**Background**

A contractor runs parcel sorting floors for postal services, and builds and repairs its own floor equipment. Parcels are now carried by hand from the scanning desk to chutes along a platform of 600 mm tiles. The contractor wants a tilt-tray parcel sorting robot: it takes one scanned parcel, drives over the tiles, stops beside a chute and tips the parcel in.

**Goals**

- Carry one parcel of up to 5 kg and 340 x 300 mm, lying anywhere on the tray.
- Drive at 2.5 m/s and accelerate at 1.5 m/s² when loaded.
- Tip, let the parcel slide off and be level again within 2 s.
- Release the parcel outside the robot's own body, at most 200 mm above the floor.
- Stop within 10 mm of a tile's centre, guided by the 40 mm square code printed there.
- Sort for 4 hours on one charge.
- Stop within 1.5 m from full speed when the stop button is pressed or the supply fails.

**Constraints**

- At most 560 mm long and 490 mm wide; turns on the spot within 700 mm.
- Tray floor at most 250 mm high, for loading by hand.
- At most 25 kg.
- Tiles have humps and hollows of up to 5 mm.
- Takes knocks at 0.5 m/s against kerbs, walls and other robots.
- Indoors. Grit, staples and a few drips fall from parcels and must not reach the electrics.
- The existing docks have two sprung pins, 60 mm apart across the lane, which rise to 15 mm above the floor once a robot has stopped over them.
- One fitter must be able to change the battery or a wheel without removing the tray.
- People step onto the platform only when all robots are stopped.
- 40 robots a year. The maker's trade is sheet metal, small machining and electronics; it has no injection moulds, and two fitters assemble with hand tools.

# The design

**1. What a 5 kg parcel asks for**

I estimate 18 kg empty, so 23 kg loaded.

- Driving: 23 kg x 1.5 m/s² = 35 N, plus about 5 N of rolling drag. On a 60 mm wheel radius that is 1.2 N m at each of two wheels.
- Tipping: the worst parcel is small, heavy and lies against the far lip, about 300 mm from the hinge. 49 N x 0.30 m, plus about 3 N m for the tray, gives 18 N m.
- A knock: ½ x 23 kg x (0.5 m/s)² = 2.9 J.

**2. One tray that tips one way**

The robot turns on the spot, so it can offer the same side to any chute. Tipping both ways would need a second hinge line and latches. The tray therefore has raised wings fore and aft, a lip on the left and an open right edge.

The hinge lies 145 mm right of centre and 150 mm high. At 45° the open edge stands about 248 mm out, against 219 mm for the body, and about 163 mm above the floor.

**3. A tilt drive that comes to rest by itself**

- A motor on the hinge would need 18 N m, more than the 15 N m peak of the gearmotor that I can fit under the deck.
- A linear actuator would travel 92 mm in 0.5 s and have to be braked at both ends.
- A crank of 46 mm throw with a 140 mm rod, acting 120 mm from the hinge, slows the tray to rest at both ends. The crank's centre lies in line with the chord of the rod pin's arc, so level and tipped are both dead centres. The angle is 2 x asin(46/120) = 45°.

Even if the full 18 N m lasted to mid-stroke, the crank would need 18 x 46/120 = 6.9 N m. The 60 W motor with its 50:1 gearbox gives 7.5 N m rated, and 15 N m peak to speed the tray up. Its brake holds 0.16 x 50 = 8 N m, so a stop in mid-stroke leaves the tray where it is.

The rod has a left-hand and a right-hand thread. Turning it sets the tray on two rubber buffers. Two inductive switches see the solid back of the crank's eye, so they do not depend on the rod's setting.

**4. Keeping the drive wheels on uneven tiles**

Two drive wheels in the middle turn the robot on its own centre, with a castor before and behind. On a rigid frame, a 5 mm hollow would leave the drive wheels hanging. Springs would need setting, and their force would not grow with the parcel.

So both drives and the rear castor sit on one rocker, whose shaft lies 90 mm behind the axle. The body stands on this shaft and the front castor.

- A central load is shared in thirds between front castor, drive wheels and rear castor. The drive units' own 5 kg or so rest on their wheels. Loaded, the drive wheels carry (13 + 5)/3 + 5 = 11 kg, or 108 N.
- Accelerating needs a friction of 40/108 = 0.37.
- The rocker swings 3° each way, which follows a hump or hollow of 135 mm x tan 3° = 7 mm.

**5. Driving and stopping**

Each wheel has a 100 W motor with a 7:1 gearbox: 2 N m rated against the 1.2 needed. At 400 rpm the 120 mm wheel runs at 2.5 m/s.

Spring-applied brakes close when their supply goes. They give 2 x 0.32 x 7 / 0.06 = 75 N, which stops 23 kg from 2.5 m/s in 0.96 m, plus about 0.25 m while they close. That needs a tyre friction of 75/108 = 0.69. Each contact of the stop button opens its own motor relay. The brake coils' feed runs through a second pole of both relays, so that it does not hang on the controller alone.

**6. A low stack under the tray**

A 3 mm aluminium pan is the datum. Eight posts carry a 3 mm deck, and the tilt drive hangs below it. The battery lies ahead of the axle with the boards on a shelf above. The body's top is at 183 mm and the tray's floor at 236 mm.

The tray is screwed through a 10 mm base to a bent carrier. The carrier's rim is rolled inward, so its long sides turn no cut edge to a hand.

**7. What falls through the slots**

The arms need open slots in the top. Under each hangs a gutter that drains through the pan. Two strip brushes close the rod's slot, inside a raised collar.

**8. Skins for forty robots**

Vacuum forming suits 40 to 80 pieces a year and needs only simple tools. Nose and tail shells share one tool, their covers another and the two side covers a third. Each side comes off with two screws while the tray stays on, and lays the wheel bare.

**9. Knocks that bypass the shell**

Each bumper floats on four rubber mounts, which stand on angles screwed to the pan. At 4 x 76 N/mm, 2.9 J takes 4.4 mm of the 7 mm stroke and gives 1.3 kN. Each 24 x 6 mm upright then sees 330 N x (13 + 41) mm / 144 mm³ = 124 MPa, about half the yield of 6061-T6.

The bumper stands 11 mm beyond the tray: 7 mm for its stroke and 4 mm for the tray's lean when the front castor stands in a 5 mm hollow. Set 15 mm further in, level with the covers, it would leave the tray to strike a wall first.

**10. Floor codes, dock and wiring**

A camera looks down at the turning centre through a baffle that leaves a field of about 84 mm. A 40 mm code is 57 mm across its corners, so it stays in view 13 mm off centre.

Two 36 x 30 mm copper pads lie 60 mm apart under the pan, 98 mm behind the axle. The battery holds 256 Wh. A braking resistor on the pan takes energy that the motors return.

Most leads that run aft pass beside the tilt drive in clips under the deck. The drive units' leads bow to follow the rocker. The tail has one plug, and the nose's leads have slack to be plugged in with the shell pulled forward.

**Making**

- Pan, deck, shelf, carrier: laser-cut 5052, bent where needed. Bridge, rocker frame, battery cradle: bent steel, zinc plated. Inside bend radii equal the thickness.
- Brackets, levers, blocks, arms, clevis: milled 6061. The crank is C45 steel.
- Shafts and rod: turned 303 stainless; the rocker and hinge shafts are ground for their plain bushes.
- Wheels: turned hubs with polyurethane moulded into two grooves.
- Skins and tray: vacuum-formed ABS, then routed. The flat top is laser-cut ABS.
- Bumpers, sills, gutters, funnel, castor cups: printed PA12, which needs no tools.
- Bought: gearmotors, castors, rod ends, bushes, drivers, battery, computer, camera, sensors and switches.

**Assembly**

1. Press the nuts into the pan. Fit camera unit, charge block, castor cups, bridge, bumpers and drivers.
2. Build the rocker outward from the middle of its shaft and screw it to the pan. Fit both castors.
3. Fit the shelf with its boards, then the posts.
4. Build the deck on the bench with tilt drive, hinge, arms and gutters. Bolt it to the posts.
5. Slide on nose and tail, four screws each from below.
6. Fit top plate, clevis, carrier, base and tray. Set the rod through the open side.
7. Push on both sides, two screws each.
8. Put the battery in from below and close its cradle with four screws.

**Check against the brief**

- Parcel 340 x 300 mm, 5 kg: met; the flat floor is about 363 x 370 mm, and 5 kg at the far lip takes 6.9 of the crank's 7.5 N m.
- 2.5 m/s: met at 400 rpm. 1.5 m/s²: the motors suffice, 1.2 of 2 N m per wheel, but grip isn't shown. A 5 kg parcel 155 mm off centre takes 49 x 155 / 360 = 21 N off one wheel, whose remaining 33 N then need a friction of 20/33 = 0.6; the tread's has to be measured.
- Tip and return in 2 s: the tray moves for a little over 2 x 0.5 s, since the crank must also speed up and stop; sliding is to be tested with film-wrapped parcels.
- Release: met, outside the body at about 163 mm.
- Stop within 10 mm: to be tested.
- 4 hours: not shown. 256 Wh / 63 W = 4.1 h needs a new battery; the average power is an estimate, to be tested. Aged to 80%, the battery lasts 3.3 h, so a larger one and its room have to be worked out.
- Emergency stop in 1.5 m: 1.2 m on clean tiles; to be tested, since a wheel slips on dust, or when a heavy parcel lies far to one side. The lighter wheel then brakes with 0.69 x 33 = 23 N, and the stop takes 72 J / 60 N + 0.25 m = 1.45 m. That leaves little for dust, so the tread's compound must be chosen for grip.
- Size: met, 530 x 438 mm. Turning circle: met, about 610 mm. Tray height: met, 236 mm.
- 25 kg: 18 kg estimated, to be weighed, since the model comes to about 19.7 kg by rough densities. At 20 kg, so 25 kg loaded, each wheel would need 1.3 N m, and the emergency stop would take 1.04 + 0.25 = 1.3 m, or about 1.5 m, the whole limit, with a heavy parcel far to one side.
- 5 mm unevenness: met for a single hump or hollow, 7 mm; several at once are to be tested. The charge pads are the lowest point, 8.5 mm above the floor; they clear a single 5 mm hump. Missed for a hump between wheels that stand in hollows, which the pads may touch. The charge block must give way upward by 3 mm, where 5 + 5 mm ask for 1.5 mm, on springs stiffer than the dock's pins; the pins' force, and room for the springs below the rocker's levers, have to be worked out. Fixed higher, it would lose those pins when the wheels stand on humps.
- Knocks: met against kerbs from 40 mm high, walls and other robots that the bumper strikes head-on, since it stands 11 mm beyond the tray and stroke and lean take 7 + 4 mm; to be tested at the corners, and on the side of a robot that another one strikes, where the thin shell takes the knock. A 40 mm kerb loads the lower two mounts alone and takes 6.2 of their 7 mm; lower kerbs would need lower mounts, so the floor's kerbs have to be measured. Missed against a wall met askew, which strikes the tray's corners first: they need rubber edges, whose shape and hold have to be worked out and tested.
- Grit and drips: grit is to be tested, and so are drips at the gutters, the vents and the holes round the buffers. Drips are missed at the rod's slot, since the brushes stop grit but do not seal against liquid. A drip tray below the crank must drain through the pan; its room has to be worked out.
- Dock pins: height met, pads at 8.5 mm against pins that reach 15 mm; spacing met, 60 mm; contact to be tested. On pads 20 mm long, a robot that stops 10 mm off would have the pins at their edge; on 36 mm, less a 1 mm chamfer at each end, pins up to 14 mm wide still lie wholly on the flat. Across the lane the pads are 30 mm wide, so 10 mm off to the side only pins up to 2 x (15 - 1 - 10) = 8 mm wide do; the dock's pins have to be measured. The pads are fastened from above, so that no screw head meets the pins. Service with the tray on: met; four screws from below free the battery; a wheel takes the side's two and its own one.
- 40 a year without injection moulds: met, since all plastics made here are vacuum-formed, printed, cut or poured. Hand tools: met for the fitters, once the shop has pressed in nuts, standoffs and bushes.

Two hazards stay open. The tray closes toward the body, and the crank's leverage rises steeply near dead centre. The driver's torque limit softens this but is no guard, so the rule about the stopped platform stands. The tray's floor therefore stands at 236 mm: its carrier keeps 29 mm from the top when level, and 25 mm from the body's right shoulder when tipped. A floor at 218 mm would leave 11 and 9 mm. Buffers, arms and clevis still close on a finger; the force there, and on a hand, has to be measured, and guards for these gaps worked out. The stop button sits in the tail's slope, only about 170 mm above the floor and under the tray's overhang; its well leaves 21 mm beside the head for fingers. A fail-safe radio stop at the platform's edge must open the same relays, which also cut the brake coils; its receiver has to be chosen and given room.

**Open before release: fingers, stopping, drips, knocks, charging, battery**

The model that follows has no radio stop, no drip tray, no rubber on the tray's corners and no springs for the charge block. These four hold up its release, and so do the force on a finger, the tread's grip and the battery's size.

design.py (build123d, millimetres) builds the pieces and their assembly, and ends with product, the parts list, where each made piece names the folder of its shop programs. Its other words: bodies: what moves as one, the first standing still; joins: how the copies of a body hold; joints: a tree, each at 0 in the pose drawn; stops: copies that meet at the end of a range; loops: pins that close a linkage; rolls: how it runs on the floor; cables: drawn only; order: each copy with the way it comes from, and how far; show: about six seconds of the product at work; along: threaded on before the wire is fixed; bends: pressed aside as the other moves; carries: the load of its use; yearly: how many are made in a year; spec: the ratings, loads, sizes and flows of such a product; drives: what moves each axis; tools: tool points with their payload. Part 1 of 4:

FILE: design.py
"""Tilt-tray parcel sorting robot. The nose points to -x; the tray tips to the robot's right, +y."""

import functools
import math

from build123d import *


MIN = (Align.CENTER, Align.CENTER, Align.MIN)
MAX = (Align.CENTER, Align.CENTER, Align.MAX)
CUT = Mode.SUBTRACT
SIDES = (-1, 1)
FAR = 600


def sin(degrees):
    return math.sin(math.radians(degrees))


def cos(degrees):
    return math.cos(math.radians(degrees))


def tan(degrees):
    return math.tan(math.radians(degrees))


def polar(radius, angle, about=(0, 0)):
    return about[0] + radius * cos(angle), about[1] + radius * sin(angle)


def four(x, y, about=(0, 0)):
    return [(about[0] + i * x, about[1] + j * y) for i in SIDES for j in SIDES]


# Fasteners: ISO coarse threads, ISO 273 clearances, self-clinching nuts (shank, body, height) and standoffs
PITCH = {2.5: 0.45, 3: 0.5, 4: 0.7, 5: 0.8, 6: 1}
CLEAR = {2.2: 2.7, 2.5: 2.7, 2.9: 3.4, 3: 3.2, 4: 4.5, 5: 5.5, 6: 6.6}
PILOT = {2.2: 1.7, 2.9: 2.3}
CLINCH = {3: (4.2, 6.3, 1.5), 4: (5.4, 7.9, 2), 5: (6.4, 8.7, 2), 6: (8.7, 11, 4)}
STANDOFF = {2.5: 4.2, 3: 4.2, 4: 7.1}
LEAD_IN = 0.5
PLATE, SHEET = 3, 2  # each is bent with an inside radius of one thickness

# Body
SKIRT_Z, SKIRT_R, TOP_Z = 10, 9, 183
NOSE_X, NOSE_BLEND = 242, 70
BROW_Z, BROW_R, SLOPE = 158, 11, 27
BAND_CENTRE, BAND_EDGE_R = (114, 70), 10  # each corner band is an arc about a point beyond the middle
BAND_ROWS = [(0, 391, 0), (25, 394, 0), (50, 396, 0), (75, 397.5, 0), (100, 398.5, 0), (125, 399, 0), (150, 399, 8), (175, 391, 42), (200, 374, 40)]  # height, radius, lean
SIDE_Y, SIDE_Z, SIDE_LEAN, SHOULDER_R = 219, 44, 18.5, 15
SILL_Y, SILL_KNEE, SILL_R, SILL_TOP = 201, 38, 14, 54
WALL, TAPE, SEAM = 2.5, 0.5, 1
SHELL_OUT = WALL + TAPE  # the yellow covers lie on the black shell
SHELL_IN = SHELL_OUT + WALL
TRIM_X, TRIM_LEAN = 131, 16  # the shell's edge under the saddle, at the saddle's foot
HULL_X, SHELL_DRAFT = 100, 1.5
LIP_PLAY = 1  # over and under each shell's top lip, between saddle and deck
BELLY, BELLY_R = [(232, 82), (216, 125), (190, 163), (163, 194)], 3.2
SHELL_TAB, SHELL_TAB_T = [(144, 240), (144, 178), (175, 155), (240, 155)], 2  # one in each corner, beside the bumper's opening
SHELL_SCREWS = [(-x, s * y) for x, y in ((178, 162), (151, 183)) for s in SIDES]
SILL_SCREW, SILL_INNER_Y = (85, 176), 166
EAR_X, EAR, EAR_TAPE = 90, (44, 42), (40, 28)  # each sill carries its side cover on two ears; across, high
GUARD, GUARD_Y, GUARD_DEPTH, GUARD_R, GUARD_CORNER_R = [(38, 8), (76, 19), (76, 40)], 213, 24, 6, 10

# Saddle and side covers
SADDLE_TOP_X, SADDLE_FOOT_X, SADDLE_KNEE_Z, SADDLE_R = 186, 147, 168, 18
FACET_TOP, FACET_FOOT, FACET_RIDGE, FACET_R, FACET_ROOT_R = (166, 168), (133, 53), (124, 215, 99), 14, 10
VENT_D, VENT_FOOT, VENT_PITCH = 2.5, 19, 6  # the lowest row lies VENT_FOOT up the facet from its ridge
VENT_ROWS = [(7, 112, 17), (7.5, 117, 17), (8, 122, 17), (9, 127, 17), (9.5, 126, 16), (10, 125, 15), (11, 124, 14)]  # from, to, holes
ARM_SLOT, ARM_SLOT_Y, ARM_SLOT_Z = 11, (62, 172), 138
ROD_SLOT, ROD_SLOT_Y = 16, (-40, 60)  # clears the rod end's hexagon however it is turned
CLEVIS_WINDOW = (32, 24, 6)  # the slot widens under the clevis and the head of its pin
BRUSH_GAP, BRUSH_BACK, BRISTLES, BRUSH_PARTING = 0.5, (6, 2.5), (18, 1), (22, 10.6, 17)  # bristles: long, thick; their parting round the rod end: place, width, length
COLLAR_SIZE, COLLAR_RIM, COLLAR_H, COLLAR_GAP = (46, 118), 6, 8, 11.5
SADDLE_SCREWS = four(95, 117)
SEAM_Y = 130  # the side covers part from the saddle under the carrier, and draw off sideways with the tray level
TONGUE_X, TONGUE, BARB = 110, (14, 44, 2), (17, 5, 1.6)  # two spring tongues hold each cover's top edge; barb: from the seam, long, high

# Nose and tail covers, lights, bumpers
ARCH_TOP, ARCH_FOOT, ARCH_R, ARCH_FOOT_R = (121, 152), (165, 16), 16, 6
BUMPER_TOP, BUMPER_FOOT_Y, BUMPER_R = (94, 86), 139, 14
BUMPER_X, BUMPER_CREASE, BUMPER_CHIN, BUMPER_EDGE_R = 250, (84, 60), (247, 25), 12
BUMPER_OUT, BUMPER_RIM = 15, 4  # moved out so far, it stands 11 beyond the tray: 7 for its stroke and 4 for the tray's lean
# Each bumper floats in an opening of its shell on four rubber mounts, which stand on angles on the pan. It has 7 of stroke:
# at 4 x 76 N/mm the loaded robot's 3 J at 0.5 m/s take 4.4 and 1.35 kN, and none of that passes through the shell
STAY, STAY_W, STAY_X, STAY_Y = (60, 60, 6), 24, 206, 71
CUSHION, CUSHION_PLATE, CUSHION_Z = (20, 20, 18), 2, (19, 47)  # across, high, stud; over the angle's sole
BUMPER_BOSS_D, BUMPER_INSERT = 20, (6, 7, 10)  # thread, hole, length
TAPE_MARGIN = 4
LIGHT_Z, LIGHT_BAR = 143.5, 7
TEE_WIDTH, TEE_STEM, TEE_DROP, TAIL_LIGHT_WIDTH = 60, (22, 12), 34, 170
LENS_R, LENS_PLAY, LENS_T, LENS_FLANGE, LENS_LAP = 2, 0.2, 5, 2, 2  # the flange behind the cover
BOSS_D, BOSS_L = 9, 9
NOSE_WINDOW, TAIL_WINDOW = (80, 46), (184, 28)  # in the shells, behind the lenses
WINDOW_TOP, WINDOW_R = 150, 4
BOARD_T = 1.6
NOSE_BOARD, NOSE_BOARD_HOLES = (72, 48), [(-26, -22), (26, -22)]  # from the middle of the light's bar
TAIL_BOARD, TAIL_BOARD_HOLES = (180, 27), [(-62, -14), (0, -14), (62, -14)]
LIGHT_BOARD_TOP = 6

# Sensor hood, stop button, main switch
HOOD_X, HOOD_Z, HOOD_W, HOOD_FRONT, HOOD_ROOM = 233, 180, 58, 11, 40
EYE_Z, EYE_Y, EYE, EYE_PLUG, EYE_SCREW_Y, VISOR = 170, 10, (18, 11), (7, 4, 4), 6.5, (46, 14, 1.5)  # the sensors behind the visor
EYE_DEPTH = VISOR[2] + 2 + BOARD_T  # puts each chip 0.5 behind the visor, so that it doesn't see its own echo
SLOPE_X = 213  # middle of the slope
HOOD_SCREWS, HOOD_PORT = [(-24.5, -10), (24.5, -10)], (36, 18)
STOP_Y, WELL_D, WELL_BORE, WELL_DEPTH, WELL_RIM, WELL_FLOOR, WELL_PLAY = -88, 39, 35, 20, (44, 1.5), 2, 0.6  # the well under the button
WELL_STRETCH = 38  # 21 of room on each side of the head: two fingertips of 16 reach its flank, and pull it or turn it through 45
SWITCH_Y, PANEL_HOLE = 40, 16.2  # the main switch, and the 16 mm panel hole

# Tray, its base and the carrier
TRAY_Z, TRAY_WALL, TRAY_RIM, TRAY_EDGE_R, TRAY_CORNER_R, TRAY_VALLEY_R, TRAY_DRAFT = 236, 3.5, 9, 7, 14, 20, 4  # so high, the carrier keeps 25 from the body for a finger
TRAY_OUTLINE = [(182, -205), (255, -121), (255, 172), (194, 209)]
WING_X, LIP_Y, WING_RISE, GUSSET_Y = 186, -172, 25, -140
TRAY_SCREWS = four(100, 80, (0, 20))
BASE_T, BASE_OUTLINE, BASE_R = 10, [(114, -85), (168, 128)], 10
BASE_WINDOWS, BASE_SCREWS = [(-46, 20, 76, 160), (46, 20, 76, 160), (-134, 94, 16, 52), (134, 94, 16, 52)], four(60, 94, (0, 21))
CARRIER, CARRIER_RIM = (356, 264), 10.5
HEM_R = 2
CARRIER_CORNER = 2 * (SHEET + HEM_R) + 1  # where the hems end
CARRIER_TOP = TRAY_Z - TRAY_WALL - BASE_T
CARRIER_Z = CARRIER_TOP - SHEET

# Frame
PAN_Z = SKIRT_Z + SHELL_IN
PAN_TOP = PAN_Z + PLATE
PAN_OUTLINE = [(231, 82), (215, 125), (189, 162), (160, 194)]
PAN_FLANGE_X, PAN_FLANGE_H, TIE_SLOT = (62, 118), 26, (6, 3)
WHEEL_NOTCH, CASTOR_HOLE_D, CASTOR_NOTCH, CAMERA_HOLE_D = (100, 162), 102, 50, 72
DECK_TOP = TOP_Z - SHELL_IN - 2 * LIP_PLAY
DECK_Z = DECK_TOP - PLATE
DECK_OUTLINE = [(182, 138), (158, 166)]
DECK_WINDOWS, KEY_HOLE = [(-59, 0, 118, 208), (46.5, 4, 41, 136)], 8  # the boards lift out through the first window
DECK_SLOT, DECK_SLOT_Y = 12, 60
GUTTER_W, GUTTER_WALL, GUTTER_FLOOR, GUTTER_LIP_Z = 13, 1.5, [(58, 168), (182, 112)], 136  # under each arm's slot; its floor falls to a drain through the pan
DRAIN_Y, DRAIN_D, DRAIN_HOLE_D, GUTTER_LUGS = 176, 10, 15, [(-12, 128), (12, 82)]  # lugs: outward from the arm, and y
POSTS, POST_D = [*four(158, 100), *((x, s * y) for x, y in ((-68, 159), (108, 98)) for s in SIDES)], 14  # the last four stiffen the pan at the battery and the rocker's pivots
BUFFERS, BUFFER, BUFFER_POST = [(-144, -111), (144, -111)], (25, 25, 10), (24, 21)  # across, high, stud; the level tray squeezes them by 1

# Drives
WHEEL_D, WHEEL_W, TRACK, TREAD = 120, 30, 360, 6
AXLE_Z = WHEEL_D / 2
GEARBOX_D, GEARBOX_PILOT, GEARBOX_PCD = 62, 40, 52  # gearbox face: 40 h7 pilot, four M4 on a 52 circle
GEARBOX_SCREWS = four(GEARBOX_PCD / 2 * cos(45), GEARBOX_PCD / 2 * cos(45))
SHAFT_D, SHAFT_SHOULDER, SHAFT_SEAT = 14, 13, 17
KEY_AT, SHAFT_PLAY = SHAFT_SHOULDER + SHAFT_SEAT / 2, 0.02
KEY, KEY_L, KEY_GRIP, KEYWAY_SHAFT, KEYWAY_HUB = 5, 12, 0.02, 3, 2.3  # DIN 6885 A, P9 in the shaft
WHEEL_WASHER, LOCK_WASHER, TERMINAL_WASHER = (5.3, 20, 1.5), (5.1, 9.2, 1.2), (4.1, 7.6, 0.9)
RIM_GROOVES, RIM_GROOVE = (7, 20), (3, 1.5)  # they key the tread; from the hub's inner face; width, depth
HUB_BOSS, HUB_BORE_L, HUB_CUP_D, HUB_HOLES = (30, 2), 18, 96, (6, 18, 62)  # boss: across, high; holes: count, size, circle
GEARBOX_Y = TRACK / 2 - WHEEL_W / 2 - HUB_BOSS[1] - SHAFT_SHOULDER
DRIVE_MOTOR, TILT_MOTOR, MOTOR_D, ENCODER_D, OUTLETS = (44, 56, 18, 11), (60, 46, 18, 12), 57, 44, (7, 17)  # lengths of gearbox, motor, brake and end cap
BRAKE_D = 48
BRACKET_W, BRACKET_T, BRACKET_R, BRACKET_FOOT = 90, 10, 34, (28, 8)  # foot: reach under the gearbox, thickness
BRACKET_SCREWS = [(s * 36, v) for s in SIDES for v in (7, 21)]  # across, and back from the gearbox face
HEAD_BORE = (8, 4.5)

# Castors
CASTOR_X, CASTOR_H, CASTOR_HOLES = 180, 70, four(24, 24)
CASTOR_D, CASTOR_TRAIL = 50, 23
CUP_WALL, CUP_TOP, CUP_OPENING, CUP_LUGS, CUP_LUG = 1.5, 59, 68, [(-42, -41), (-42, 41)], (9, 10)  # lug: across, high
SPAN = 54  # inner half width of bridge and rocker
BRIDGE_W, BRIDGE_FOOT, STAY_SCREW_X = 68, 83, 14  # the bridge shares its screws with the front stays
BRIDGE_SCREWS, REAR_STAY_SCREWS = (four(STAY_SCREW_X, STAY_Y, (s * CASTOR_X, 0)) for s in SIDES)

# Rocker: one shaft carries both drives ahead of it and the rear castor behind it, and the body stands on that shaft and the front castor.
# The shaft lies so far aft that the tyres slip before the nose lifts: with 5 kg against the rear wing that takes over 4.5 m/s2, and standing it takes 125 N
# on the end of the tray's floor. The levers give the drive wheels half the weight, in a hollow or on a hump of 7 and with either castor on a step of 10
PIVOT_X, PIVOT_Z, ROCKER_X, ROCKER_FOOT_Z, ROCKER_RANGE = 90, 46, (108, 231), 46, (-3, 3)
AXLE_REACH, AXLE_RISE = math.hypot(PIVOT_X, AXLE_Z - PIVOT_Z), math.degrees(math.atan2(AXLE_Z - PIVOT_Z, PIVOT_X))
PIVOT_D, PIVOT_PLAY, PIVOT_HUB_L, PIVOT_HUB_X = 16, 0.05, 20, 18  # each motor bracket's hub: along the shaft, and toward the gearbox
PIVOT_L = 2 * (GEARBOX_Y + BRACKET_T)
PIVOT_SHOULDER = PIVOT_L / 2 - PIVOT_HUB_L
PIVOT_BUSH, PIVOT_BLOCK, PIVOT_SCREW_X, END_PLAY = (PIVOT_D, 18, 12, 24), (38, 11), 13, 0.2  # bush: bore, seat, length, flange
PIVOT_BLOCK_Y = PIVOT_SHOULDER - END_PLAY - 1
LEVER_T, LEVER_HUB_R, LEVER_END_R, LEVER_RISE, LEVER_HOLES = 14, 16, 8, 12, (37, 67)  # the two levers from the shaft to the castor
LEVER_SCREWS = [(PIVOT_X + r * cos(LEVER_RISE), PIVOT_Z + r * sin(LEVER_RISE)) for r in LEVER_HOLES]
LEVER_ANGLE = 180 - AXLE_RISE - LEVER_RISE  # from the keyways, which face the axle
PIVOT_KEYS = [s * y for y in (SPAN + SHEET + LEVER_T / 2, PIVOT_SHOULDER + PIVOT_HUB_L / 2) for s in SIDES]
LIMITS, LIMIT_POST_D, LIMIT_SLEEVE, LIMIT_SLOT = [(221, s * 43) for s in SIDES], 13, (8, 17, 4), (14, 9.5)  # sleeve: neck, flange, its thickness


def rocked(x, z, angle):
    """How high a level face of the rocker stands over x when it is turned."""
    return round(PIVOT_Z + (z - PIVOT_Z) / cos(angle) + (x - PIVOT_X) * tan(angle), 1)


LIMIT_LOW = rocked(LIMITS[0][0] + LIMIT_POST_D / 4, CASTOR_H, ROCKER_RANGE[0])
LIMIT_HIGH = rocked(LIMITS[0][0] + LIMIT_SLEEVE[1] / 2, CASTOR_H + SHEET, ROCKER_RANGE[1])

# Tilt: the crank's centre lies on the chord of the rod pin's arc, so level and tipped are both dead centres
HINGE_Y, HINGE_Z, HINGE_D, HINGE_PLAY = 145, 150, 10, 0.05
ARM_X, ARM_T, ARM_BOSS_R, ARM_FOOT, ARM_FOOT_H, ARM_SCREW_Y = 134, 8, 12, (66, 115), 8, (76, 108)
HINGE_BUSH, HINGE_BLOCK, HINGE_SCREW_Y = (10, 12, 15, 18), (36, 14), 12.5
HINGE_BLOCK_X = ARM_X + ARM_T / 2 + END_PLAY + 1
CIRCLIP_X, CIRCLIP_GROOVE = HINGE_BLOCK_X + HINGE_BLOCK[1] + END_PLAY, (9.6, 1.1)  # DIN 471, 10 x 1
HINGE_L, HINGE_FLAT = 316, (8, 4.2)  # flats: width, height over the axis
CRANK_R, ROD_L, LIFT_R, CRANK_Z = 46, 140, 120, 120
TILT = 2 * math.degrees(math.asin(CRANK_R / LIFT_R))
CRANK_Y = HINGE_Y - math.sqrt(ROD_L**2 + LIFT_R**2 - CRANK_R**2 - (HINGE_Z - CRANK_Z) ** 2)
ROD_ANGLE = math.degrees(math.atan2(HINGE_Z - CRANK_Z, HINGE_Y - CRANK_Y) + math.atan2(LIFT_R * cos(TILT / 2), ROD_L))
CRANK_PIN = (CRANK_Y - CRANK_R * cos(ROD_ANGLE), CRANK_Z - CRANK_R * sin(ROD_ANGLE))
LIFT_PIN = (CRANK_PIN[0] + ROD_L * cos(ROD_ANGLE), CRANK_PIN[1] + ROD_L * sin(ROD_ANGLE))
TILT_FACE_X, CRANK_T, CRANK_HUB_R, CRANK_EYE_R = 78, 16, 15, 10
CRANK_EAR, CRANK_SLIT, CRANK_SCREW_X = (26, 22), 1.5, -17
CRANK_THREAD = 9.5  # blind, so that the switches see a solid eye
SPACER_D, SPACER_L, BALL_W, ROD_END_L = 9, 3.5, 9, 30  # rod ends to ISO 12240-4, M6
ROD_X = TILT_FACE_X - SHAFT_SHOULDER - CRANK_T - SPACER_L - BALL_W / 2
ROD_D, ROD_THREAD, ROD_IN, ROD_FLATS = 8, 17, 10, (7, 10, 22)  # flats: across, long, from the middle
CLEVIS_W, CLEVIS_L, CLEVIS_T, CLEVIS_R, CLEVIS_WEB, CLEVIS_ROOT_R, CLEVIS_SCREWS = 23, 42, 6, 6.5, 20.5, 3.2, four(8, 15)
SWITCH_D, SWITCH_L, SWITCH_GAP, SWITCH_LOBE_R = 8, 45, 1, 9  # inductive switches, M8 x 1
LEVEL_SWITCH, TIPPED_SWITCH = ((s * CRANK_R * cos(ROD_ANGLE), s * CRANK_R * sin(ROD_ANGLE)) for s in (1, -1))  # the crank's eye passes their faces at its dead centres

# Battery and electronics
BATTERY, BATTERY_X = (72, 222, 80), -84
CRADLE_PLAY, CRADLE_H, CRADLE_L, TAB_W, TAB_Y = 0.5, 32, 212, 66, 143
HATCH = (BATTERY[0] + 2 * (CRADLE_PLAY + SHEET + 1), BATTERY[1] + 3)  # the battery leaves through the pan
CRADLE_SCREWS, SHELF_SCREWS, NUT_ROOM = four(22, 129, (BATTERY_X, 0)), [(BATTERY_X, s * 135) for s in SIDES], 9
PAD, PAD_Y, PAD_SQUEEZE = (60, 30, 6), 88, 2
SHELF_Z = PAN_Z + BATTERY[2] + PAD[2] - PAD_SQUEEZE
SHELF_X, SHELF_Y, SHELF_LEG_Y = (-146, 0), 107, BATTERY[1] / 2 + 1
LEAD_Z, LEAD_SLOT, LEAD_SLOT_Y = 62, 22, 126  # the battery's leads and plug pass down this slot in shelf and pan
STANDOFF_L = 10
BOARD_Z = SHELF_Z + STANDOFF_L
POWER_AT, POWER_BOARD, POWER_HOLES = (-73, 53), (140, 96), [*four(65, 43), (0, -43), (0, 43)]
CONTROL_AT, CONTROL_BOARD, CONTROL_HOLES = (-104, -53), (78, 96), four(34, 43)
COMPUTER_AT, COMPUTER_HOLES = (-32, -66), four(24.5, 29)  # M2.5 on 58 by 49
DRIVERS, DRIVER, DRIVER_SCREW_X, GAP_PAD = [(150, -131, 0), (150, 131, 0), (51, 85, 90)], (80, 44, 22), 35, 0.5  # x, y, turn: left, right and tilt
RESISTOR_AT, RESISTOR, RESISTOR_FOOT, RESISTOR_HOLES, RESISTOR_TAG = (50, -84), (27, 65, 24), (47.5, 3.7), four(18.5, 17.5), 44
CUT_OUT = (10, 18, 5)  # the thermal switch on the resistor's back
FUNNEL_D, FUNNEL_WALL, FUNNEL_ROOM, FUNNEL_H, FUNNEL_BORE, FUNNEL_CAP = 86, 2, 10, 48, (36, 26), 38
BAFFLE_D, BAFFLE_WALL, BAFFLE_GAP = 48, 1.5, 0.2  # it reaches down to the pane inside the ring of LEDs, so that the lens sees neither them nor their mirror images
FUNNEL_SCREWS, CAMERA_SCREWS, PANE = four(32, 32), four(14, 14), (80, 2)
RING_BOARD, RING_HOLES, RING_LED_R = (80, 53), [(-35, 0), (35, 0)], 34
CHARGE_X, CHARGE_FLANGE, CHARGE_NOSE, CHARGE_SCREW_Y = 98, (46, 124, 5), (40, 98, 8), 56
CONTACT, CONTACT_Y, CONTACT_SEAT = (36, 30, 4), 30, 2
CONTACT_POST = (8, CHARGE_FLANGE[2] + CHARGE_NOSE[2] - CONTACT_SEAT + 0.1)  # across, long; it is longer than the block is thick
CONTACT_WASHER = (4.3, 12, 1)
ANTENNA = (22, 6, 8, 45)  # foot and stub: across, high
XT60, XT60_IN, XT60_OUT, XT60_GRIP = (16, 8), 7, 12, 0.04
TAIL_LINK_AT, TAIL_LINK_L = (171, 66), 42
CLIP_X, CLIP_Y, CLIP_D, CLIP_BAND, CLIP_SCREW = 50, 118, 16, (12, 1.4), 16

# Where the leads plug in, on each board and on a driver
POWER_PLUGS = {"battery": (-63, 27), "right": (62, 32), "tilt": (62, 21), "left": (62, 10), "resistor": (63, -8), "charge": (-62, -4),
               "switch": (-63, -30), "stop": (46, -42), "brakes": (64, -28), "tilt brake": (26, -42), "computer": (-50, -42), "control": (-22, -42)}
CONTROL_PLUGS = {"supply": (-10, 42), "ring": (18, 42), "right eye": (-34, 31), "nose": (-34, 19), "left eye": (-34, -31), "bus": (20, -42), "computer": (34, 29), "tail": (34, 14), "tipped": (34, -19), "level": (34, -31)}
DRIVER_PLUGS = {"supply": (-21, 11, 8), "motor": (-9, 16, 8), "feedback": (3, 22, 6), "bus in": (13, 12, 6), "bus out": (22, 12, 6)}  # place, length, width
COMPUTER_PLUGS = {"supply": (-24.5, -22, 10), "control": (-24.5, -10, 10), "camera": (17, 12, 7), "antenna": (-13, -26, 3)}
NOSE_PLUG, TAIL_PLUG, RING_PLUG_ANGLE, RING_PLUG_R = (22, -36), (16, -15), -30, 35
PLUG_H, POWER_PLUG_H = 6, 12


def side_y(z):
    return SIDE_Y - (z - SIDE_Z) * tan(SIDE_LEAN)


def slope_z(x):
    return BROW_Z + (NOSE_X - x) * tan(SLOPE)


def facet(a, b, c, outward, inset=0):
    """The plane through three points, facing outward, and moved in by inset."""
    normal = (Vector(b) - Vector(a)).cross(Vector(c) - Vector(a)).normalized()
    return Plane(a, z_dir=normal if normal.dot(Vector(outward)) > 0 else -normal).offset(-inset)


def both_ways(half):
    """A symmetric outline from its half at positive first coordinate, counter-clockwise."""
    return [*half, *((-u, v) for u, v in reversed(half))]


def all_round(quarter):
    return both_ways([*((x, -y) for x, y in reversed(quarter)), *quarter])


def bore(d, depth=FAR):
    Cylinder(d / 2, depth, align=MAX, mode=CUT)


def tapped(d, depth):
    """A blind thread, drilled three pitches deeper."""
    bore(d, depth)
    bore(d - PITCH[d], depth + 3 * PITCH[d])


def lead_in(d, size=LEAD_IN):
    Cone(d / 2, d / 2 + size, size, align=MAX, mode=CUT)


def countersink(d):
    """For ISO 10642."""
    Cone(d / 2, 1.12 * d, 0.62 * d, align=MAX, mode=CUT)


NOSE = Plane((-NOSE_X, 0, LIGHT_Z), x_dir=(0, -1, 0), z_dir=(-1, 0, 0))
SLOPE_FACE = Plane((-SLOPE_X, 0, slope_z(SLOPE_X) - SHELL_OUT / cos(SLOPE)), x_dir=(0, -1, 0), z_dir=(-sin(SLOPE), 0, cos(SLOPE)))
TRIM = Plane((-TRIM_X, 0, SIDE_Z), x_dir=(0, 1, 0), z_dir=(cos(TRIM_LEAN), 0, sin(TRIM_LEAN)))
VENT_LEAN = math.degrees(math.atan2(FACET_RIDGE[1] - side_y(FACET_TOP[1]), FACET_TOP[1] - FACET_RIDGE[2]))
VENT_FACE = Plane((0, -FACET_RIDGE[1], FACET_RIDGE[2]), x_dir=(1, 0, 0), z_dir=(0, -cos(VENT_LEAN), sin(VENT_LEAN)))
LOW_FACE = Plane((0, -side_y(FACET_FOOT[1]), FACET_FOOT[1]), x_dir=(1, 0, 0), z_dir=(0, FACET_FOOT[1] - FACET_RIDGE[2], side_y(FACET_FOOT[1]) - FACET_RIDGE[1]))
VENTS = [(s * (a + (b - a) * k / (n - 1)), VENT_FOOT + row * VENT_PITCH) for s in SIDES for row, (a, b, n) in enumerate(VENT_ROWS) for k in range(n)]
TAIL = Rot(0, 0, 180)


def waist(inset, top=TOP_Z):
    """The body's section: leaning sides, tucked in at the sills, and a flat top."""
    tuck = (side_y(SILL_KNEE) - SILL_Y) / (SILL_KNEE - SKIRT_Z)
    with BuildSketch(Plane.YZ) as section:
        Polygon(*both_ways([(SILL_Y + (-20 - SKIRT_Z) * tuck, -20), (side_y(SILL_KNEE), SILL_KNEE), (side_y(top), top)]), align=None)
        fillet(section.vertices().group_by(Axis.Y)[-1], SHOULDER_R)
        fillet(section.vertices().group_by(Axis.Y)[1], SILL_R)
        if inset:
            offset(amount=-inset, kind=Kind.INTERSECTION)
    return section.sketch


def trunk(inset):
    with BuildPart() as part:
        extrude(waist(inset), FAR / 2, both=True)
    return part.part


def snout(inset):
    """The trunk ahead of the saddle, with the draft that lets it off the forming tool."""
    section = waist(inset - (TRIM_X - HULL_X) * tan(SHELL_DRAFT), TOP_Z - LIP_PLAY + (DECK_OUTLINE[0][0] - TRIM_X) * tan(SHELL_DRAFT))
    with BuildPart() as part:
        extrude(Pos(-HULL_X, 0, 0) * TAIL * section, BUMPER_X - HULL_X, taper=SHELL_DRAFT)
    return part.part


@functools.cache
def drum(inset):
    """The two corner bands, blended into the flat nose, under the nose's slope."""
    with BuildPart() as part:
        for z, radius, lean in BAND_ROWS:
            with BuildSketch(Plane.XY.offset(z)) as plan:
                with Locations((-HULL_X, 0)):
                    Rectangle(NOSE_X - inset - HULL_X, FAR, align=(Align.MAX, Align.CENTER))
                for s in SIDES:
                    with Locations((BAND_CENTRE[0], s * BAND_CENTRE[1])):
                        Circle(radius - inset / cos(lean), mode=Mode.INTERSECT)
                fillet(plan.vertices().group_by(Axis.X)[0], NOSE_BLEND - inset)
        loft()
        roof = SLOPE_FACE.offset(SHELL_OUT - inset)
        split(bisect_by=roof, keep=Keep.BOTTOM)
        fillet([e for e in part.faces().filter_by(roof)[0].edges() if e.center().Z < BAND_ROWS[-1][0] - 0.1], BROW_R - inset)
    return part.part


@functools.cache
def hull(inset):
    """The front end of the body as one solid, with all its faces moved in by inset."""
    with BuildPart() as part:
        add(drum(inset))
        add(snout(inset), mode=Mode.INTERSECT)
        flanks = [f for f in part.faces() if abs(f.normal_at().X + sin(SHELL_DRAFT)) < 1e-3]
        fillet([e for f in flanks for e in f.edges() if e.center().X < -HULL_X - 1 and e.center().Z > inset + 1 and sum(e in g.edges() for g in flanks) == 1], BAND_EDGE_R - inset)
        split(bisect_by=Plane.XY.offset(SKIRT_Z + inset), keep=Keep.TOP)
        fillet([e for e in part.faces().sort_by(Axis.Z)[0].edges() if e.center().X < -HULL_X - 1], SKIRT_R - inset)
    return part.part


def belly_outline(grow=0):
    """The opening inside the skirt's roll, less the two tabs that reach under the pan."""
    with BuildSketch() as sketch:
        Polygon(*all_round(BELLY), align=None)
        for s in SIDES:
            Polygon(*[(grow - x, s * (y - grow)) for x, y in SHELL_TAB][::s], align=None, mode=CUT)
        fillet([v for v in sketch.vertices() if v.X < 0 and abs(v.Y) > BELLY[1][1] + 1], BELLY_R)
    return sketch.sketch


def light_window(size):
    with BuildSketch(NOSE) as sketch:
        with Locations((0, WINDOW_TOP - LIGHT_Z - size[1] / 2)):
            RectangleRounded(*size, WINDOW_R)
    return sketch.sketch


@functools.cache
def shell():
    """What both end shells share; they are formed on one tool."""
    with BuildPart() as part:
        add(hull(SHELL_OUT))
        add(hull(SHELL_IN), mode=CUT)
        split(bisect_by=TRIM, keep=Keep.BOTTOM)
        split(bisect_by=Plane.XY.offset(PAN_Z - SHELL_TAB_T), keep=Keep.TOP)
        extrude(belly_outline(), PAN_TOP, mode=CUT)
        with Locations(*[(x, y, PAN_TOP) for x, y in SHELL_SCREWS]):
            bore(CLEAR[4])
        extrude(bumper_opening(), FAR, both=True, mode=CUT)
    return part.part


def hood_port():
    with BuildSketch() as sketch:
        RectangleRounded(*HOOD_PORT, WINDOW_R)
    return sketch.sketch


def well_outline(width):
    with BuildSketch() as sketch:
        SlotOverall(width + WELL_STRETCH, width)
    return sketch.sketch


def switch_holes():
    with BuildSketch() as sketch:
        add(Pos(STOP_Y, 0) * well_outline(WELL_D + WELL_PLAY))
        with Locations((SWITCH_Y, 0)):
            Circle(PANEL_HOLE / 2)
    return sketch.sketch


def make_nose_shell():
    with BuildPart() as part:
        add(shell())
        extrude(light_window(NOSE_WINDOW), -7, mode=CUT)
        extrude(SLOPE_FACE * hood_port(), 4, both=True, mode=CUT)
        with Locations(*[SLOPE_FACE * Pos(x, y, 1) for x, y in HOOD_SCREWS]):
            bore(CLEAR[2.9], 5)
    return part.part


def make_tail_shell():
    with BuildPart() as part:
        add(shell())
        extrude(light_window(TAIL_WINDOW), -7, mode=CUT)
        extrude(SLOPE_FACE * switch_holes(), 4, both=True, mode=CUT)
    return part.part


def sill_form(inset):
    """The body's section at the wheels, with the guard that shields the tread."""
    within = inset - SHELL_OUT
    with BuildPart() as guard:
        with BuildSketch(Plane.XZ.offset(GUARD_Y - within)) as outline:
            Polygon(*both_ways(GUARD), align=None)
            fillet(outline.vertices(), GUARD_CORNER_R)
            if within:
                offset(amount=-within)
        extrude(amount=2 * within - GUARD_DEPTH)
        fillet(guard.faces().sort_by(Axis.Y)[0].edges(), GUARD_R - within)
    with BuildPart() as part:
        add(trunk(inset))
        split(bisect_by=Plane.XY.offset(SKIRT_Z + inset), keep=Keep.TOP)
        fillet(part.faces().sort_by(Axis.Z)[0].edges().filter_by(Axis.X), SKIRT_R - inset)
        add(guard.part)
    return part.part


def make_sill():
    """Its two screws hold the whole side: sill and cover come off as one, and lay wheel, boards and rod bare."""
    with BuildPart() as part:
        add(sill_form(SHELL_OUT))
        add(sill_form(SHELL_IN), mode=CUT)
        with Locations((0, -SILL_INNER_Y, SILL_TOP)):
            Box(FAR, FAR, FAR, align=(Align.CENTER, Align.MAX, Align.MAX), mode=Mode.INTERSECT)
        for end in (Location(), TAIL):
            split(bisect_by=Plane(end * TRIM.offset(SEAM / 2).location), keep=Keep.TOP)
        with BuildSketch(LOW_FACE.offset(-SHELL_OUT)):
            with Locations(*[(s * EAR_X, EAR[1] / 2 - 4) for s in SIDES]):
                RectangleRounded(*EAR, 2)
        extrude(amount=-WALL)
        with Locations((0, -TRACK / 2, 0)):
            Box(WHEEL_NOTCH[0], WHEEL_W + 10, 2 * SILL_KNEE, mode=CUT)
        with Locations(*[(s * SILL_SCREW[0], -SILL_SCREW[1], PAN_TOP) for s in SIDES]):
            bore(CLEAR[4])
    return part.part


def make_ear_tape():
    with BuildPart() as part:
        Box(*EAR_TAPE, TAPE, align=MAX)
    return part.part


def cheek(inset):
    """The hipped facet that stands out of the left side."""
    ridge_x, ridge_y, ridge_z = FACET_RIDGE
    top, foot = ((x, -side_y(z), z) for x, z in (FACET_TOP, FACET_FOOT))
    ridge = (ridge_x, -ridge_y, ridge_z)
    flip = lambda p: (-p[0], p[1], p[2])
    with BuildPart() as part:
        with Locations((0, -150, SIDE_Z + 2)):
            Box(FAR, 100, TOP_Z - SIDE_Z - 8, align=(Align.CENTER, Align.MAX, Align.MIN))
        for corners in ((top, flip(top), ridge), (foot, flip(foot), ridge), (top, foot, ridge), (flip(top), flip(foot), flip(ridge))):
            split(bisect_by=facet(*corners, (0, -1, 0), inset), keep=Keep.BOTTOM)
        split(bisect_by=facet(top, flip(top), foot, (0, -1, 0), inset + 3), keep=Keep.TOP)
        fillet([e for e in part.edges() if any(abs(v.Z - ridge_z) < 4 and abs(v.X) < ridge_x + 4 for v in e.vertices())], FACET_R - inset)
    return part.part


@functools.cache
def saddle_form(inset):
    with BuildPart() as part:
        add(trunk(inset))
        add([cheek(inset), mirror(cheek(inset), Plane.XZ, mode=Mode.PRIVATE)])
        fillet([e for f in part.faces() if f.inner_wires() for e in f.inner_wires()[0].edges()], FACET_ROOT_R + inset)
    return part.part


def saddle_outline():
    """The side covers seen from the side."""
    with BuildSketch(Plane.XZ) as sketch:
        Polygon(*both_ways([(SADDLE_FOOT_X, SIDE_Z), (SADDLE_TOP_X, SADDLE_KNEE_Z), (SADDLE_TOP_X, TOP_Z + 30)]), align=None)
        fillet([v for v in sketch.vertices() if v.Y < TOP_Z], SADDLE_R)
    return sketch.sketch


def arm_slots():
    """Seen from above."""
    start, end = ARM_SLOT_Y
    with BuildSketch(Plane.XY.offset(TOP_Z)) as sketch:
        with Locations(*[(s * ARM_X, (start + end) / 2) for s in SIDES]):
            SlotOverall(end - start, ARM_SLOT, rotation=90)
    return sketch.sketch


def shoulder_slots():
    """The arms' slots run on down the right side."""
    with BuildSketch(Plane.XZ.offset(-SIDE_Y)) as sketch:
        with Locations(*[(s * ARM_X, TOP_Z) for s in SIDES]):
            SlotOverall(2 * (TOP_Z - ARM_SLOT_Z), ARM_SLOT, rotation=90)
    return sketch.sketch


def make_saddle():
    """The flat top between the side covers, with the ways for arms, rod, clevis and buffers."""
    (start, end), (barb_at, barb_l, _) = ROD_SLOT_Y, BARB
    with BuildPart() as part:
        with BuildSketch(Plane.XY.offset(TOP_Z)):
            Rectangle(2 * SADDLE_TOP_X, 2 * SEAM_Y - SEAM)
            add(Pos(0, 0, -TOP_Z) * arm_slots(), mode=CUT)
            with Locations((ROD_X, (start + end) / 2)):
                SlotOverall(end - start, ROD_SLOT, rotation=90, mode=CUT)
            with Locations((ROD_X, round(LIFT_PIN[0]))):
                RectangleRounded(*CLEVIS_WINDOW, mode=CUT)
            windows([(x, y, TONGUE[0] + 3, barb_l + 0.2) for x, y in four(TONGUE_X, SEAM_Y - barb_at)], 1)
            round_holes((BUFFER[0] + 3, BUFFERS), (CLEAR[4], SADDLE_SCREWS))
        extrude(amount=-WALL)
    return part.part


@functools.cache
def side_cover():
    """The left one; both are formed on one tool."""
    with BuildPart() as part:
        add(saddle_form(0))
        add(saddle_form(WALL), mode=CUT)
        extrude(saddle_outline(), FAR, both=True, mode=Mode.INTERSECT)
        split(bisect_by=Plane.XZ.offset(SEAM_Y), keep=Keep.TOP)
        with Locations(*[VENT_FACE.location * Pos(u, v, 1) for u, v in VENTS]):
            bore(VENT_D, 6)
    return part.part


def make_left_cover():
    with BuildPart() as part:
        add(side_cover())
    return part.part


def make_right_cover():
    with BuildPart() as part:
        add(side_cover(), rotation=(0, 0, 180))
        extrude(arm_slots(), -20, mode=CUT)
        extrude(shoulder_slots(), SIDE_Y - ARM_SLOT_Y[1] + ARM_SLOT, mode=CUT)
    return part.part


def make_tongue():
    """Bonded under a cover at -y. Its free half slides under the saddle, and its barb is ramped both ways: 16 N push it in, 28 N draw it out."""
    (width, length, thickness), (at, long, high) = TONGUE, BARB
    tip, way_in, way_out = length / 2, high / tan(30), high / tan(45)
    with BuildPart() as part:
        with BuildSketch(Plane.YZ):
            Polygon((-tip, -thickness), (tip, -thickness), (tip, -1), (tip - 2, 0), (at + long / 2, 0), (at + long / 2 - way_in, high),
                    (at - long / 2 + way_out, high), (at - long / 2, 0), (-tip, 0), align=None)
        extrude(amount=width / 2, both=True)
    return part.part


def make_collar():
    """Fences the rod's slot and the clevis; its gap lets the key reach the clevis pin."""
    width, length = COLLAR_SIZE
    with BuildPart() as part:
        with BuildSketch():
            RectangleRounded(width, length, 10)
            RectangleRounded(width - 2 * COLLAR_RIM, length - 2 * COLLAR_RIM, 4, mode=CUT)
            with Locations((-width / 2, round(LIFT_PIN[0]) - sum(ROD_SLOT_Y) / 2)):
                Rectangle(width, COLLAR_GAP, mode=CUT)
        extrude(amount=COLLAR_H)
    return part.part


def bumper_edge():
    """The line between bumper and cover: its half at positive y."""
    spread = (BUMPER_FOOT_Y - BUMPER_TOP[0]) / (BUMPER_TOP[1] - ARCH_FOOT[1])
    return [(BUMPER_FOOT_Y + ARCH_FOOT[1] * spread, 0), BUMPER_TOP]


def arch_outline():
    """Nose and tail cover seen from ahead."""
    with BuildSketch(Plane.YZ) as sketch:
        leg = [BUMPER_TOP, (BUMPER_FOOT_Y, ARCH_FOOT[1]), ARCH_FOOT, ARCH_TOP]
        Polygon(*both_ways(leg), align=None)
        for z, radius in ((ARCH_TOP[1], ARCH_R), (BUMPER_TOP[1], BUMPER_R), (ARCH_FOOT[1], ARCH_FOOT_R)):
            fillet([v for v in sketch.vertices() if abs(v.Y - z) < 1e-6], radius)
    return sketch.sketch


def tee_outline(grow=0):
    top, foot = TEE_STEM
    with BuildSketch() as sketch:
        Polygon(*both_ways([(foot / 2, -TEE_DROP), (top / 2, -LIGHT_BAR / 2), (TEE_WIDTH / 2, -LIGHT_BAR / 2), (TEE_WIDTH / 2, LIGHT_BAR / 2)]), align=None)
        if grow:
            offset(amount=grow, kind=Kind.INTERSECTION)
        fillet(sketch.vertices(), LENS_R)  # the cutter's radius
    return sketch.sketch


def bar_outline(grow=0):
    with BuildSketch() as sketch:
        RectangleRounded(TAIL_LIGHT_WIDTH + 2 * grow, LIGHT_BAR + 2 * grow, LENS_R + grow)
    return sketch.sketch


@functools.cache
def arch():
    with BuildPart() as part:
        add(hull(0))
        add(hull(WALL), mode=CUT)
        extrude(arch_outline(), FAR, both=True, mode=Mode.INTERSECT)
    return part.part


def cover(light):
    with BuildPart() as part:
        add(arch())
        extrude(NOSE * light, 5, both=True, mode=CUT)
    return part.part


def make_nose_cover():
    return cover(tee_outline())


def make_tail_cover():
    return cover(bar_outline())


def make_cover_tape():
    with BuildPart() as part:
        add(hull(WALL))
        add(hull(SHELL_OUT), mode=CUT)
        extrude(offset(arch_outline(), -TAPE_MARGIN, mode=Mode.PRIVATE), FAR, both=True, mode=Mode.INTERSECT)
        extrude(light_window((TAIL_WINDOW[0], NOSE_WINDOW[1])), -7, mode=CUT)
    return part.part


def lens(outline):
    """A plug that fills the cover's opening, on a flange that is bonded behind it."""
    with BuildPart() as part:
        extrude(outline(-LENS_PLAY), LENS_T - LENS_FLANGE)
        extrude(outline(LENS_LAP), -LENS_FLANGE)
    return part.part


def make_nose_lens():
    return lens(tee_outline)


def make_tail_lens():
    return lens(bar_outline)


def make_boss():
    with BuildPart() as part:
        Cylinder(BOSS_D / 2, BOSS_L, align=MAX)
        chamfer(part.edges().filter_by(GeomType.CIRCLE).sort_by(Axis.Z)[0], LEAD_IN)
        bore(PILOT[2.9])
    return part.part


def bumper_form():
    (crease_y, crease_z), (top_y, top_z), (chin_x, chin_z) = BUMPER_CREASE, BUMPER_TOP, BUMPER_CHIN
    crease, brow, chin, heel = (-BUMPER_X, 0, crease_z), (-NOSE_X - 0.5, 0, top_z), (-chin_x, 0, chin_z), (-NOSE_X + 1, 0, SKIRT_Z)
    across = lambda p, y: (p[0], y, p[2])
    planes = [(crease, across(crease, 1), brow), (crease, across(crease, 1), chin), (chin, across(chin, 1), heel)]
    for s in SIDES:
        knee, foot, toe = (-235, s * 118, 50), (-234, s * 115, SKIRT_Z), (-218, s * BUMPER_FOOT_Y, SKIRT_Z)
        planes += [(across(crease, s * crease_y), across(chin, s * crease_y), foot), (across(brow, s * top_y), across(crease, s * crease_y), knee), (knee, foot, toe)]
    with BuildPart() as part:
        with Locations((-190, 0, 0)):
            Box(100, 320, 110, align=(Align.MAX, Align.CENTER, Align.MIN))
        for corners in planes:
            split(bisect_by=facet(*corners, (-1, 0, 0), BUMPER_EDGE_R), keep=Keep.BOTTOM)
        offset(amount=BUMPER_EDGE_R, kind=Kind.ARC)
    return part.part


def bumper_opening():
    """In the shell, seen from ahead."""
    with BuildSketch(Plane.YZ) as sketch:
        Polygon(*both_ways(bumper_edge()), align=None)
        fillet(sketch.vertices().group_by(Axis.Y)[-1], BUMPER_R)
    return sketch.sketch


def bumper_outline(inset):
    with BuildSketch(Plane.YZ) as sketch:
        add(Plane.YZ.to_local_coords(bumper_opening()))
        with Locations((0, SKIRT_Z + SHELL_OUT - SEAM)):
            Rectangle(FAR, FAR, align=(Align.CENTER, Align.MIN), mode=Mode.INTERSECT)
        offset(amount=-inset, kind=Kind.INTERSECTION)
    return sketch.sketch


STAY_Z = PAN_TOP + SHEET
BUMPER_SEATS = [Location((-STAY_X - CUSHION[1], s * STAY_Y, STAY_Z + z), (0, 90, 0)) for s in SIDES for z in CUSHION_Z]


def bumper_hollow():
    """The room behind the bumper's front, inside its rim."""
    with BuildPart() as part:
        add(Pos(-BUMPER_OUT, 0, 0) * drum(WALL))
        extrude(bumper_outline(SEAM + BUMPER_RIM), FAR, both=True, mode=Mode.INTERSECT)
    return part.part


def make_bumper():
    """A thick front on a rim, since it spans its four mounts alone; their studs go into heat-set inserts."""
    stud = CUSHION[2]
    with BuildPart() as part:
        add(Pos(-BUMPER_OUT, 0, 0) * bumper_form())
        extrude(bumper_outline(SEAM), FAR, both=True, mode=Mode.INTERSECT)
        add(drum(WALL), mode=CUT)
        add(bumper_hollow(), mode=CUT)
        with Locations(*BUMPER_SEATS):
            Cylinder(BUMPER_BOSS_D / 2, stud + BUMPER_OUT, align=MAX)
            bore(BUMPER_INSERT[1], stud + 0.7)
    return part.part


def make_hood():
    """Carries the two distance sensors, each in its own pocket, behind a dark visor that passes infrared."""
    front = Plane((-HOOD_X, 0, EYE_Z), x_dir=(0, -1, 0), z_dir=(-1, 0, 0))
    with BuildPart() as part:
        with Locations((-HOOD_X, 0, HOOD_Z)):
            Box(39, HOOD_W, 40, align=(Align.MIN, Align.CENTER, Align.MAX))
        fillet([e for e in part.edges() if e.center().X < -HOOD_X + 38 and e.center().Z > HOOD_Z - 39], 2)
        split(bisect_by=SLOPE_FACE, keep=Keep.TOP)
        with Locations((HOOD_FRONT - HOOD_X, 0, HOOD_Z - 2)):
            Box(40, HOOD_ROOM, 40, align=(Align.MIN, Align.CENTER, Align.MAX), mode=CUT)
        with BuildSketch(front):
            RectangleRounded(VISOR[0] + 0.4, VISOR[1] + 0.4, 2.2)
        extrude(amount=-VISOR[2], mode=CUT)
        with Locations(*[front * Pos(s * EYE_Y, 0) for s in SIDES]):
            Box(EYE[0] + 0.6, EYE[1] + 0.6, EYE_DEPTH, align=MAX, mode=CUT)
            Box(EYE_PLUG[0] + 1, EYE_PLUG[1] + 1, HOOD_FRONT, align=MAX, mode=CUT)
        with Locations(*[front * Pos(s * EYE_Y + k * EYE_SCREW_Y, 0) for s in SIDES for k in SIDES]):
            bore(PILOT[2.2], HOOD_FRONT)
        with Locations(*[SLOPE_FACE * Pos(*p) for p in HOOD_SCREWS]):
            Cylinder(PILOT[2.9] / 2, 9, align=MIN, mode=CUT)
    return part.part


def make_visor():
    with BuildPart() as part:
        with BuildSketch():
            RectangleRounded(*VISOR[:2], 2)
        extrude(amount=VISOR[2])
    return part.part

def make_well():
    """Sinks the stop button into the tail's slope."""
    rim_d, rim_h = WELL_RIM
    with BuildPart() as part:
        extrude(well_outline(rim_d), rim_h)
        extrude(well_outline(WELL_D), -WELL_DEPTH - WELL_FLOOR)
        extrude(Pos(0, 0, rim_h) * well_outline(WELL_BORE), -WELL_DEPTH - rim_h, mode=CUT)
        levels = part.edges().group_by(Axis.Z)
        chamfer(levels[0] + levels[-1], LEAD_IN)
        bore(PANEL_HOLE)
    return part.part


@functools.cache
def scoop(depth):
    """The room above the tray's floor, wings and lip, moved down by depth."""
    (lip_x, lip_y), (tip_x, tip_y) = TRAY_OUTLINE[:2]
    lip = (0, lip_y, TRAY_Z + (LIP_Y - lip_y) * tan(WING_RISE))
    planes = [((0, LIP_Y, TRAY_Z), (1, LIP_Y, TRAY_Z), lip)]
    for s in SIDES:
        tip = (s * tip_x, tip_y, TRAY_Z + (tip_x - WING_X) * tan(WING_RISE))
        planes += [((s * WING_X, 0, TRAY_Z), (s * WING_X, 1, TRAY_Z), tip), ((s * WING_X, GUSSET_Y, TRAY_Z), (s * lip_x, *lip[1:]), tip)]
    with BuildPart() as part:
        with Locations((0, 0, TRAY_Z - depth)):
            Box(1000, 1000, 60 + depth, align=MIN)
        for corners in planes:
            split(bisect_by=facet(*corners, (0, 0, -1), -depth), keep=Keep.BOTTOM)
        fillet([e for e in part.edges() if e.center().Z < TRAY_Z + 59 and e.center().Y < 499], TRAY_VALLEY_R + depth)
    return part.part


@functools.cache
def tray_form(inset):
    foot = TRAY_Z - TRAY_RIM - 4
    with BuildPart() as part:
        for z in (foot, TRAY_Z + 45):
            with BuildSketch(Plane.XY.offset(z)) as plan:
                Polygon(*both_ways(TRAY_OUTLINE), align=None)
                fillet(plan.vertices(), TRAY_CORNER_R)
                offset(amount=(TRAY_Z - z) * tan(TRAY_DRAFT) - inset)
        loft(ruled=True)
        add(scoop(inset), mode=CUT)
        walls = [f for f in part.faces() if 0 < f.normal_at().Z < 0.2]
        fillet([e for f in walls for e in f.edges() if e.center().Z > foot + 1 and sum(e in g.edges() for g in walls) == 1], TRAY_EDGE_R - inset)
    return part.part


def make_tray():
    with BuildPart() as part:
        add(tray_form(0))
        add(tray_form(TRAY_WALL), mode=CUT)
        add(scoop(TRAY_RIM), mode=Mode.INTERSECT)
        with Locations(*[(x, y, TRAY_Z) for x, y in TRAY_SCREWS]):
            bore(CLEAR[5])
            countersink(5)
    return part.part


def strip(plane, thickness, *corners):
    """The section of bent sheet along the middle line through corners."""
    with BuildSketch(plane) as sketch:
        with BuildLine():
            FilletPolyline(*corners, radius=1.5 * thickness)
        trace(line_width=thickness)
    return sketch.sketch


def round_holes(*patterns):
    """Cuts (diameter, places) patterns from the open sketch."""
    for d, places in patterns:
        with Locations(*places):
            Circle(d / 2, mode=CUT)


def windows(rows, radius):
    for x, y, width, length in rows:
        with Locations((x, y)):
            RectangleRounded(width, length, radius, mode=CUT)


END_SCREWS, SILL_SCREWS = [*SHELL_SCREWS, *((-x, -y) for x, y in SHELL_SCREWS)], [(k * SILL_SCREW[0], s * SILL_SCREW[1]) for s in SIDES for k in SIDES]
SKIN_SCREWS = END_SCREWS + SILL_SCREWS
DRIVER_SCREWS = [polar(s * DRIVER_SCREW_X, turn, (x, y)) for x, y, turn in DRIVERS for s in SIDES]
DRAINS = [(s * ARM_X, DRAIN_Y) for s in SIDES]
GUTTER_SCREWS = [(s * (ARM_X + x), y) for s in SIDES for x, y in GUTTER_LUGS]
CHARGE_SCREWS = [(CHARGE_X, s * CHARGE_SCREW_Y) for s in SIDES]
RESISTOR_SCREWS = [(RESISTOR_AT[0] + x, RESISTOR_AT[1] + y) for x, y in RESISTOR_HOLES]
PIVOT_SCREWS = four(PIVOT_SCREW_X, PIVOT_BLOCK_Y - PIVOT_BLOCK[1] / 2, (PIVOT_X, 0))
TILT_SCREWS = [(TILT_FACE_X + v, CRANK_Y + u) for u, v in BRACKET_SCREWS]
HINGE_SCREWS = four(HINGE_BLOCK_X + HINGE_BLOCK[1] / 2, HINGE_SCREW_Y, (0, HINGE_Y))
ARM_SCREWS = [(s * ARM_X, y) for s in SIDES for y in ARM_SCREW_Y]
LIFT_SCREWS = [(ROD_X + x, LIFT_PIN[0] + y) for x, y in CLEVIS_SCREWS]
BOARD_POSTS = [(at[0] + x, at[1] + y) for at, holes in ((POWER_AT, POWER_HOLES), (CONTROL_AT, CONTROL_HOLES)) for x, y in holes]
CUP_SCREWS = [(s * (CASTOR_X + x), s * y) for s in SIDES for x, y in CUP_LUGS]
CLIP_SCREWS = [*((CLIP_X, s * (CLIP_Y + CLIP_SCREW)) for s in SIDES), (TAIL_LINK_AT[0] - CLIP_SCREW, TAIL_LINK_AT[1])]
COMPUTER_POSTS = [(COMPUTER_AT[0] + x, COMPUTER_AT[1] + y) for x, y in COMPUTER_HOLES]


def make_pan():
    """The datum of all; spare lengths of the harness are tied to its four flanges."""
    edge, (start, end) = PAN_OUTLINE[-1][1], PAN_FLANGE_X
    root = edge - 2 * PLATE
    with BuildPart() as part:
        with BuildSketch(Plane.XY.offset(PAN_Z)) as plan:
            Polygon(*all_round(PAN_OUTLINE), align=None)
            with Locations(*[(0, s * edge) for s in SIDES]):
                Rectangle(2 * end + 12, 2 * (edge - root + PLATE), mode=CUT)
                Rectangle(WHEEL_NOTCH[0], 2 * (edge - WHEEL_NOTCH[1]), mode=CUT)
            for s in SIDES:
                with Locations((s * CASTOR_X, 0)):
                    Circle(CASTOR_HOLE_D / 2, mode=CUT)
                with Locations((s * (CASTOR_X + 50), 0)):
                    Rectangle(100, CASTOR_NOTCH, mode=CUT)
            fillet(plan.vertices(), 2)
            Circle(CAMERA_HOLE_D / 2, mode=CUT)
            windows([(CHARGE_X, 0, CHARGE_NOSE[0] + 0.6, CHARGE_NOSE[1] + 0.6), (BATTERY_X, 0, *HATCH), (BATTERY_X, LEAD_SLOT_Y / 2, LEAD_SLOT, LEAD_SLOT_Y)], 4)
            round_holes(
                (CLINCH[4][0], SKIN_SCREWS + SHELF_SCREWS + DRIVER_SCREWS + CHARGE_SCREWS + RESISTOR_SCREWS),
                (CLINCH[5][0], BRIDGE_SCREWS + REAR_STAY_SCREWS),
                (DRAIN_HOLE_D, DRAINS),
                (CLEAR[5], POSTS + LIMITS + PIVOT_SCREWS),
                (CLEAR[4], CRADLE_SCREWS),
                (CLEAR[2.9], FUNNEL_SCREWS + CUP_SCREWS),
            )
        extrude(amount=PLATE)
        mid = PAN_Z + PLATE / 2
        for x in (-end, start):
            for s in SIDES:
                extrude(strip(Plane.YZ.offset(x), PLATE, (s * (root - PLATE), mid), (s * (edge - PLATE / 2), mid), (s * (edge - PLATE / 2), PAN_Z + PAN_FLANGE_H)), end - start, dir=(1, 0, 0))
        with BuildSketch(Plane.XZ):
            with Locations(*[(s * x, PAN_Z + PAN_FLANGE_H - 7) for s in SIDES for x in (start + 12, end - 12)]):
                SlotOverall(*TIE_SLOT)
        extrude(amount=FAR, both=True, mode=CUT)
    return part.part


def make_deck():
    with BuildPart() as part:
        with BuildSketch(Plane.XY.offset(DECK_Z)) as plan:
            Polygon(*all_round(DECK_OUTLINE), align=None)
            with Locations(*[(s * ARM_X, DECK_SLOT_Y + 60) for s in SIDES]):
                SlotOverall(120, DECK_SLOT, rotation=90, mode=CUT)
            fillet([v for v in plan.vertices() if abs(v.Y) > DECK_SLOT_Y + DECK_SLOT], 3)
            windows(DECK_WINDOWS, 8)
            round_holes((KEY_HOLE, [(x, y) for x, y in BOARD_POSTS if x < -ARM_X and y < DECK_SLOT_Y]))  # the key reaches the boards' screws
            round_holes((CLEAR[5], POSTS + TILT_SCREWS + HINGE_SCREWS + CLIP_SCREWS), (STANDOFF[4], SADDLE_SCREWS), (CLEAR[6], BUFFERS), (CLEAR[2.9], GUTTER_SCREWS))
        extrude(amount=PLATE)
    return part.part


@functools.cache
def gutter():
    """The rear one. It hangs under the deck round the arm, and leads what falls through the slot past the electrics to the floor."""
    (top_y, top_z), (low_y, low_z) = GUTTER_FLOOR
    outer = GUTTER_W + 2 * GUTTER_WALL
    section = [(top_y, top_z), (low_y, low_z), (low_y, GUTTER_LIP_Z), (DECK_OUTLINE[1][1] + 3, DECK_Z), (top_y, DECK_Z)]
    with BuildPart() as part:
        with BuildSketch(Plane.YZ.offset(ARM_X)):
            Polygon(*section, align=None)
            offset(amount=GUTTER_WALL, kind=Kind.INTERSECTION)
        extrude(amount=outer / 2, both=True)
        split(bisect_by=Plane.XY.offset(DECK_Z), keep=Keep.BOTTOM)
        with Locations((ARM_X, DRAIN_Y, PAN_Z - SHEET)):
            Cylinder(DRAIN_D / 2 + GUTTER_WALL, low_z + 8 - PAN_Z, align=MIN)
        chamfer(part.edges().sort_by(Axis.Z)[0], LEAD_IN)
        for x, y in GUTTER_LUGS:
            with BuildSketch(Plane.XY.offset(DECK_Z)):
                with Locations((ARM_X + x / 2, y)):
                    SlotCenterToCenter(abs(x), BOSS_D)
            extrude(amount=-BOSS_L)
        with BuildSketch(Plane.YZ.offset(ARM_X)):
            Polygon(*section, align=None)
            with Locations((low_y, GUTTER_LIP_Z)):
                Rectangle(40, 50, align=(Align.CENTER, Align.MIN))  # open toward the slot in the cover
        extrude(amount=GUTTER_W / 2, both=True, mode=CUT)
        with Locations((ARM_X, HINGE_Y, HINGE_Z - HINGE_BUSH[1] - 1)):
            Box(outer, HINGE_BLOCK[0] + 1, FAR, align=(Align.MIN, Align.CENTER, Align.MIN), mode=CUT)  # the hinge block is the wall here
        with BuildSketch(Plane.YZ.offset(ARM_X)):
            with Locations((HINGE_Y, DECK_Z)):
                SlotCenterToCenter(2 * (DECK_Z - HINGE_Z), HINGE_D + 2, rotation=90)
        extrude(amount=-outer, mode=CUT)
        with Locations((ARM_X, DRAIN_Y, GUTTER_LIP_Z)):
            bore(DRAIN_D)
        with Locations(*[(ARM_X + x, y, DECK_Z) for x, y in GUTTER_LUGS]):
            bore(PILOT[2.9], BOSS_L)
    return part.part


def make_rear_gutter():
    with BuildPart() as part:
        add(gutter())
    return part.part
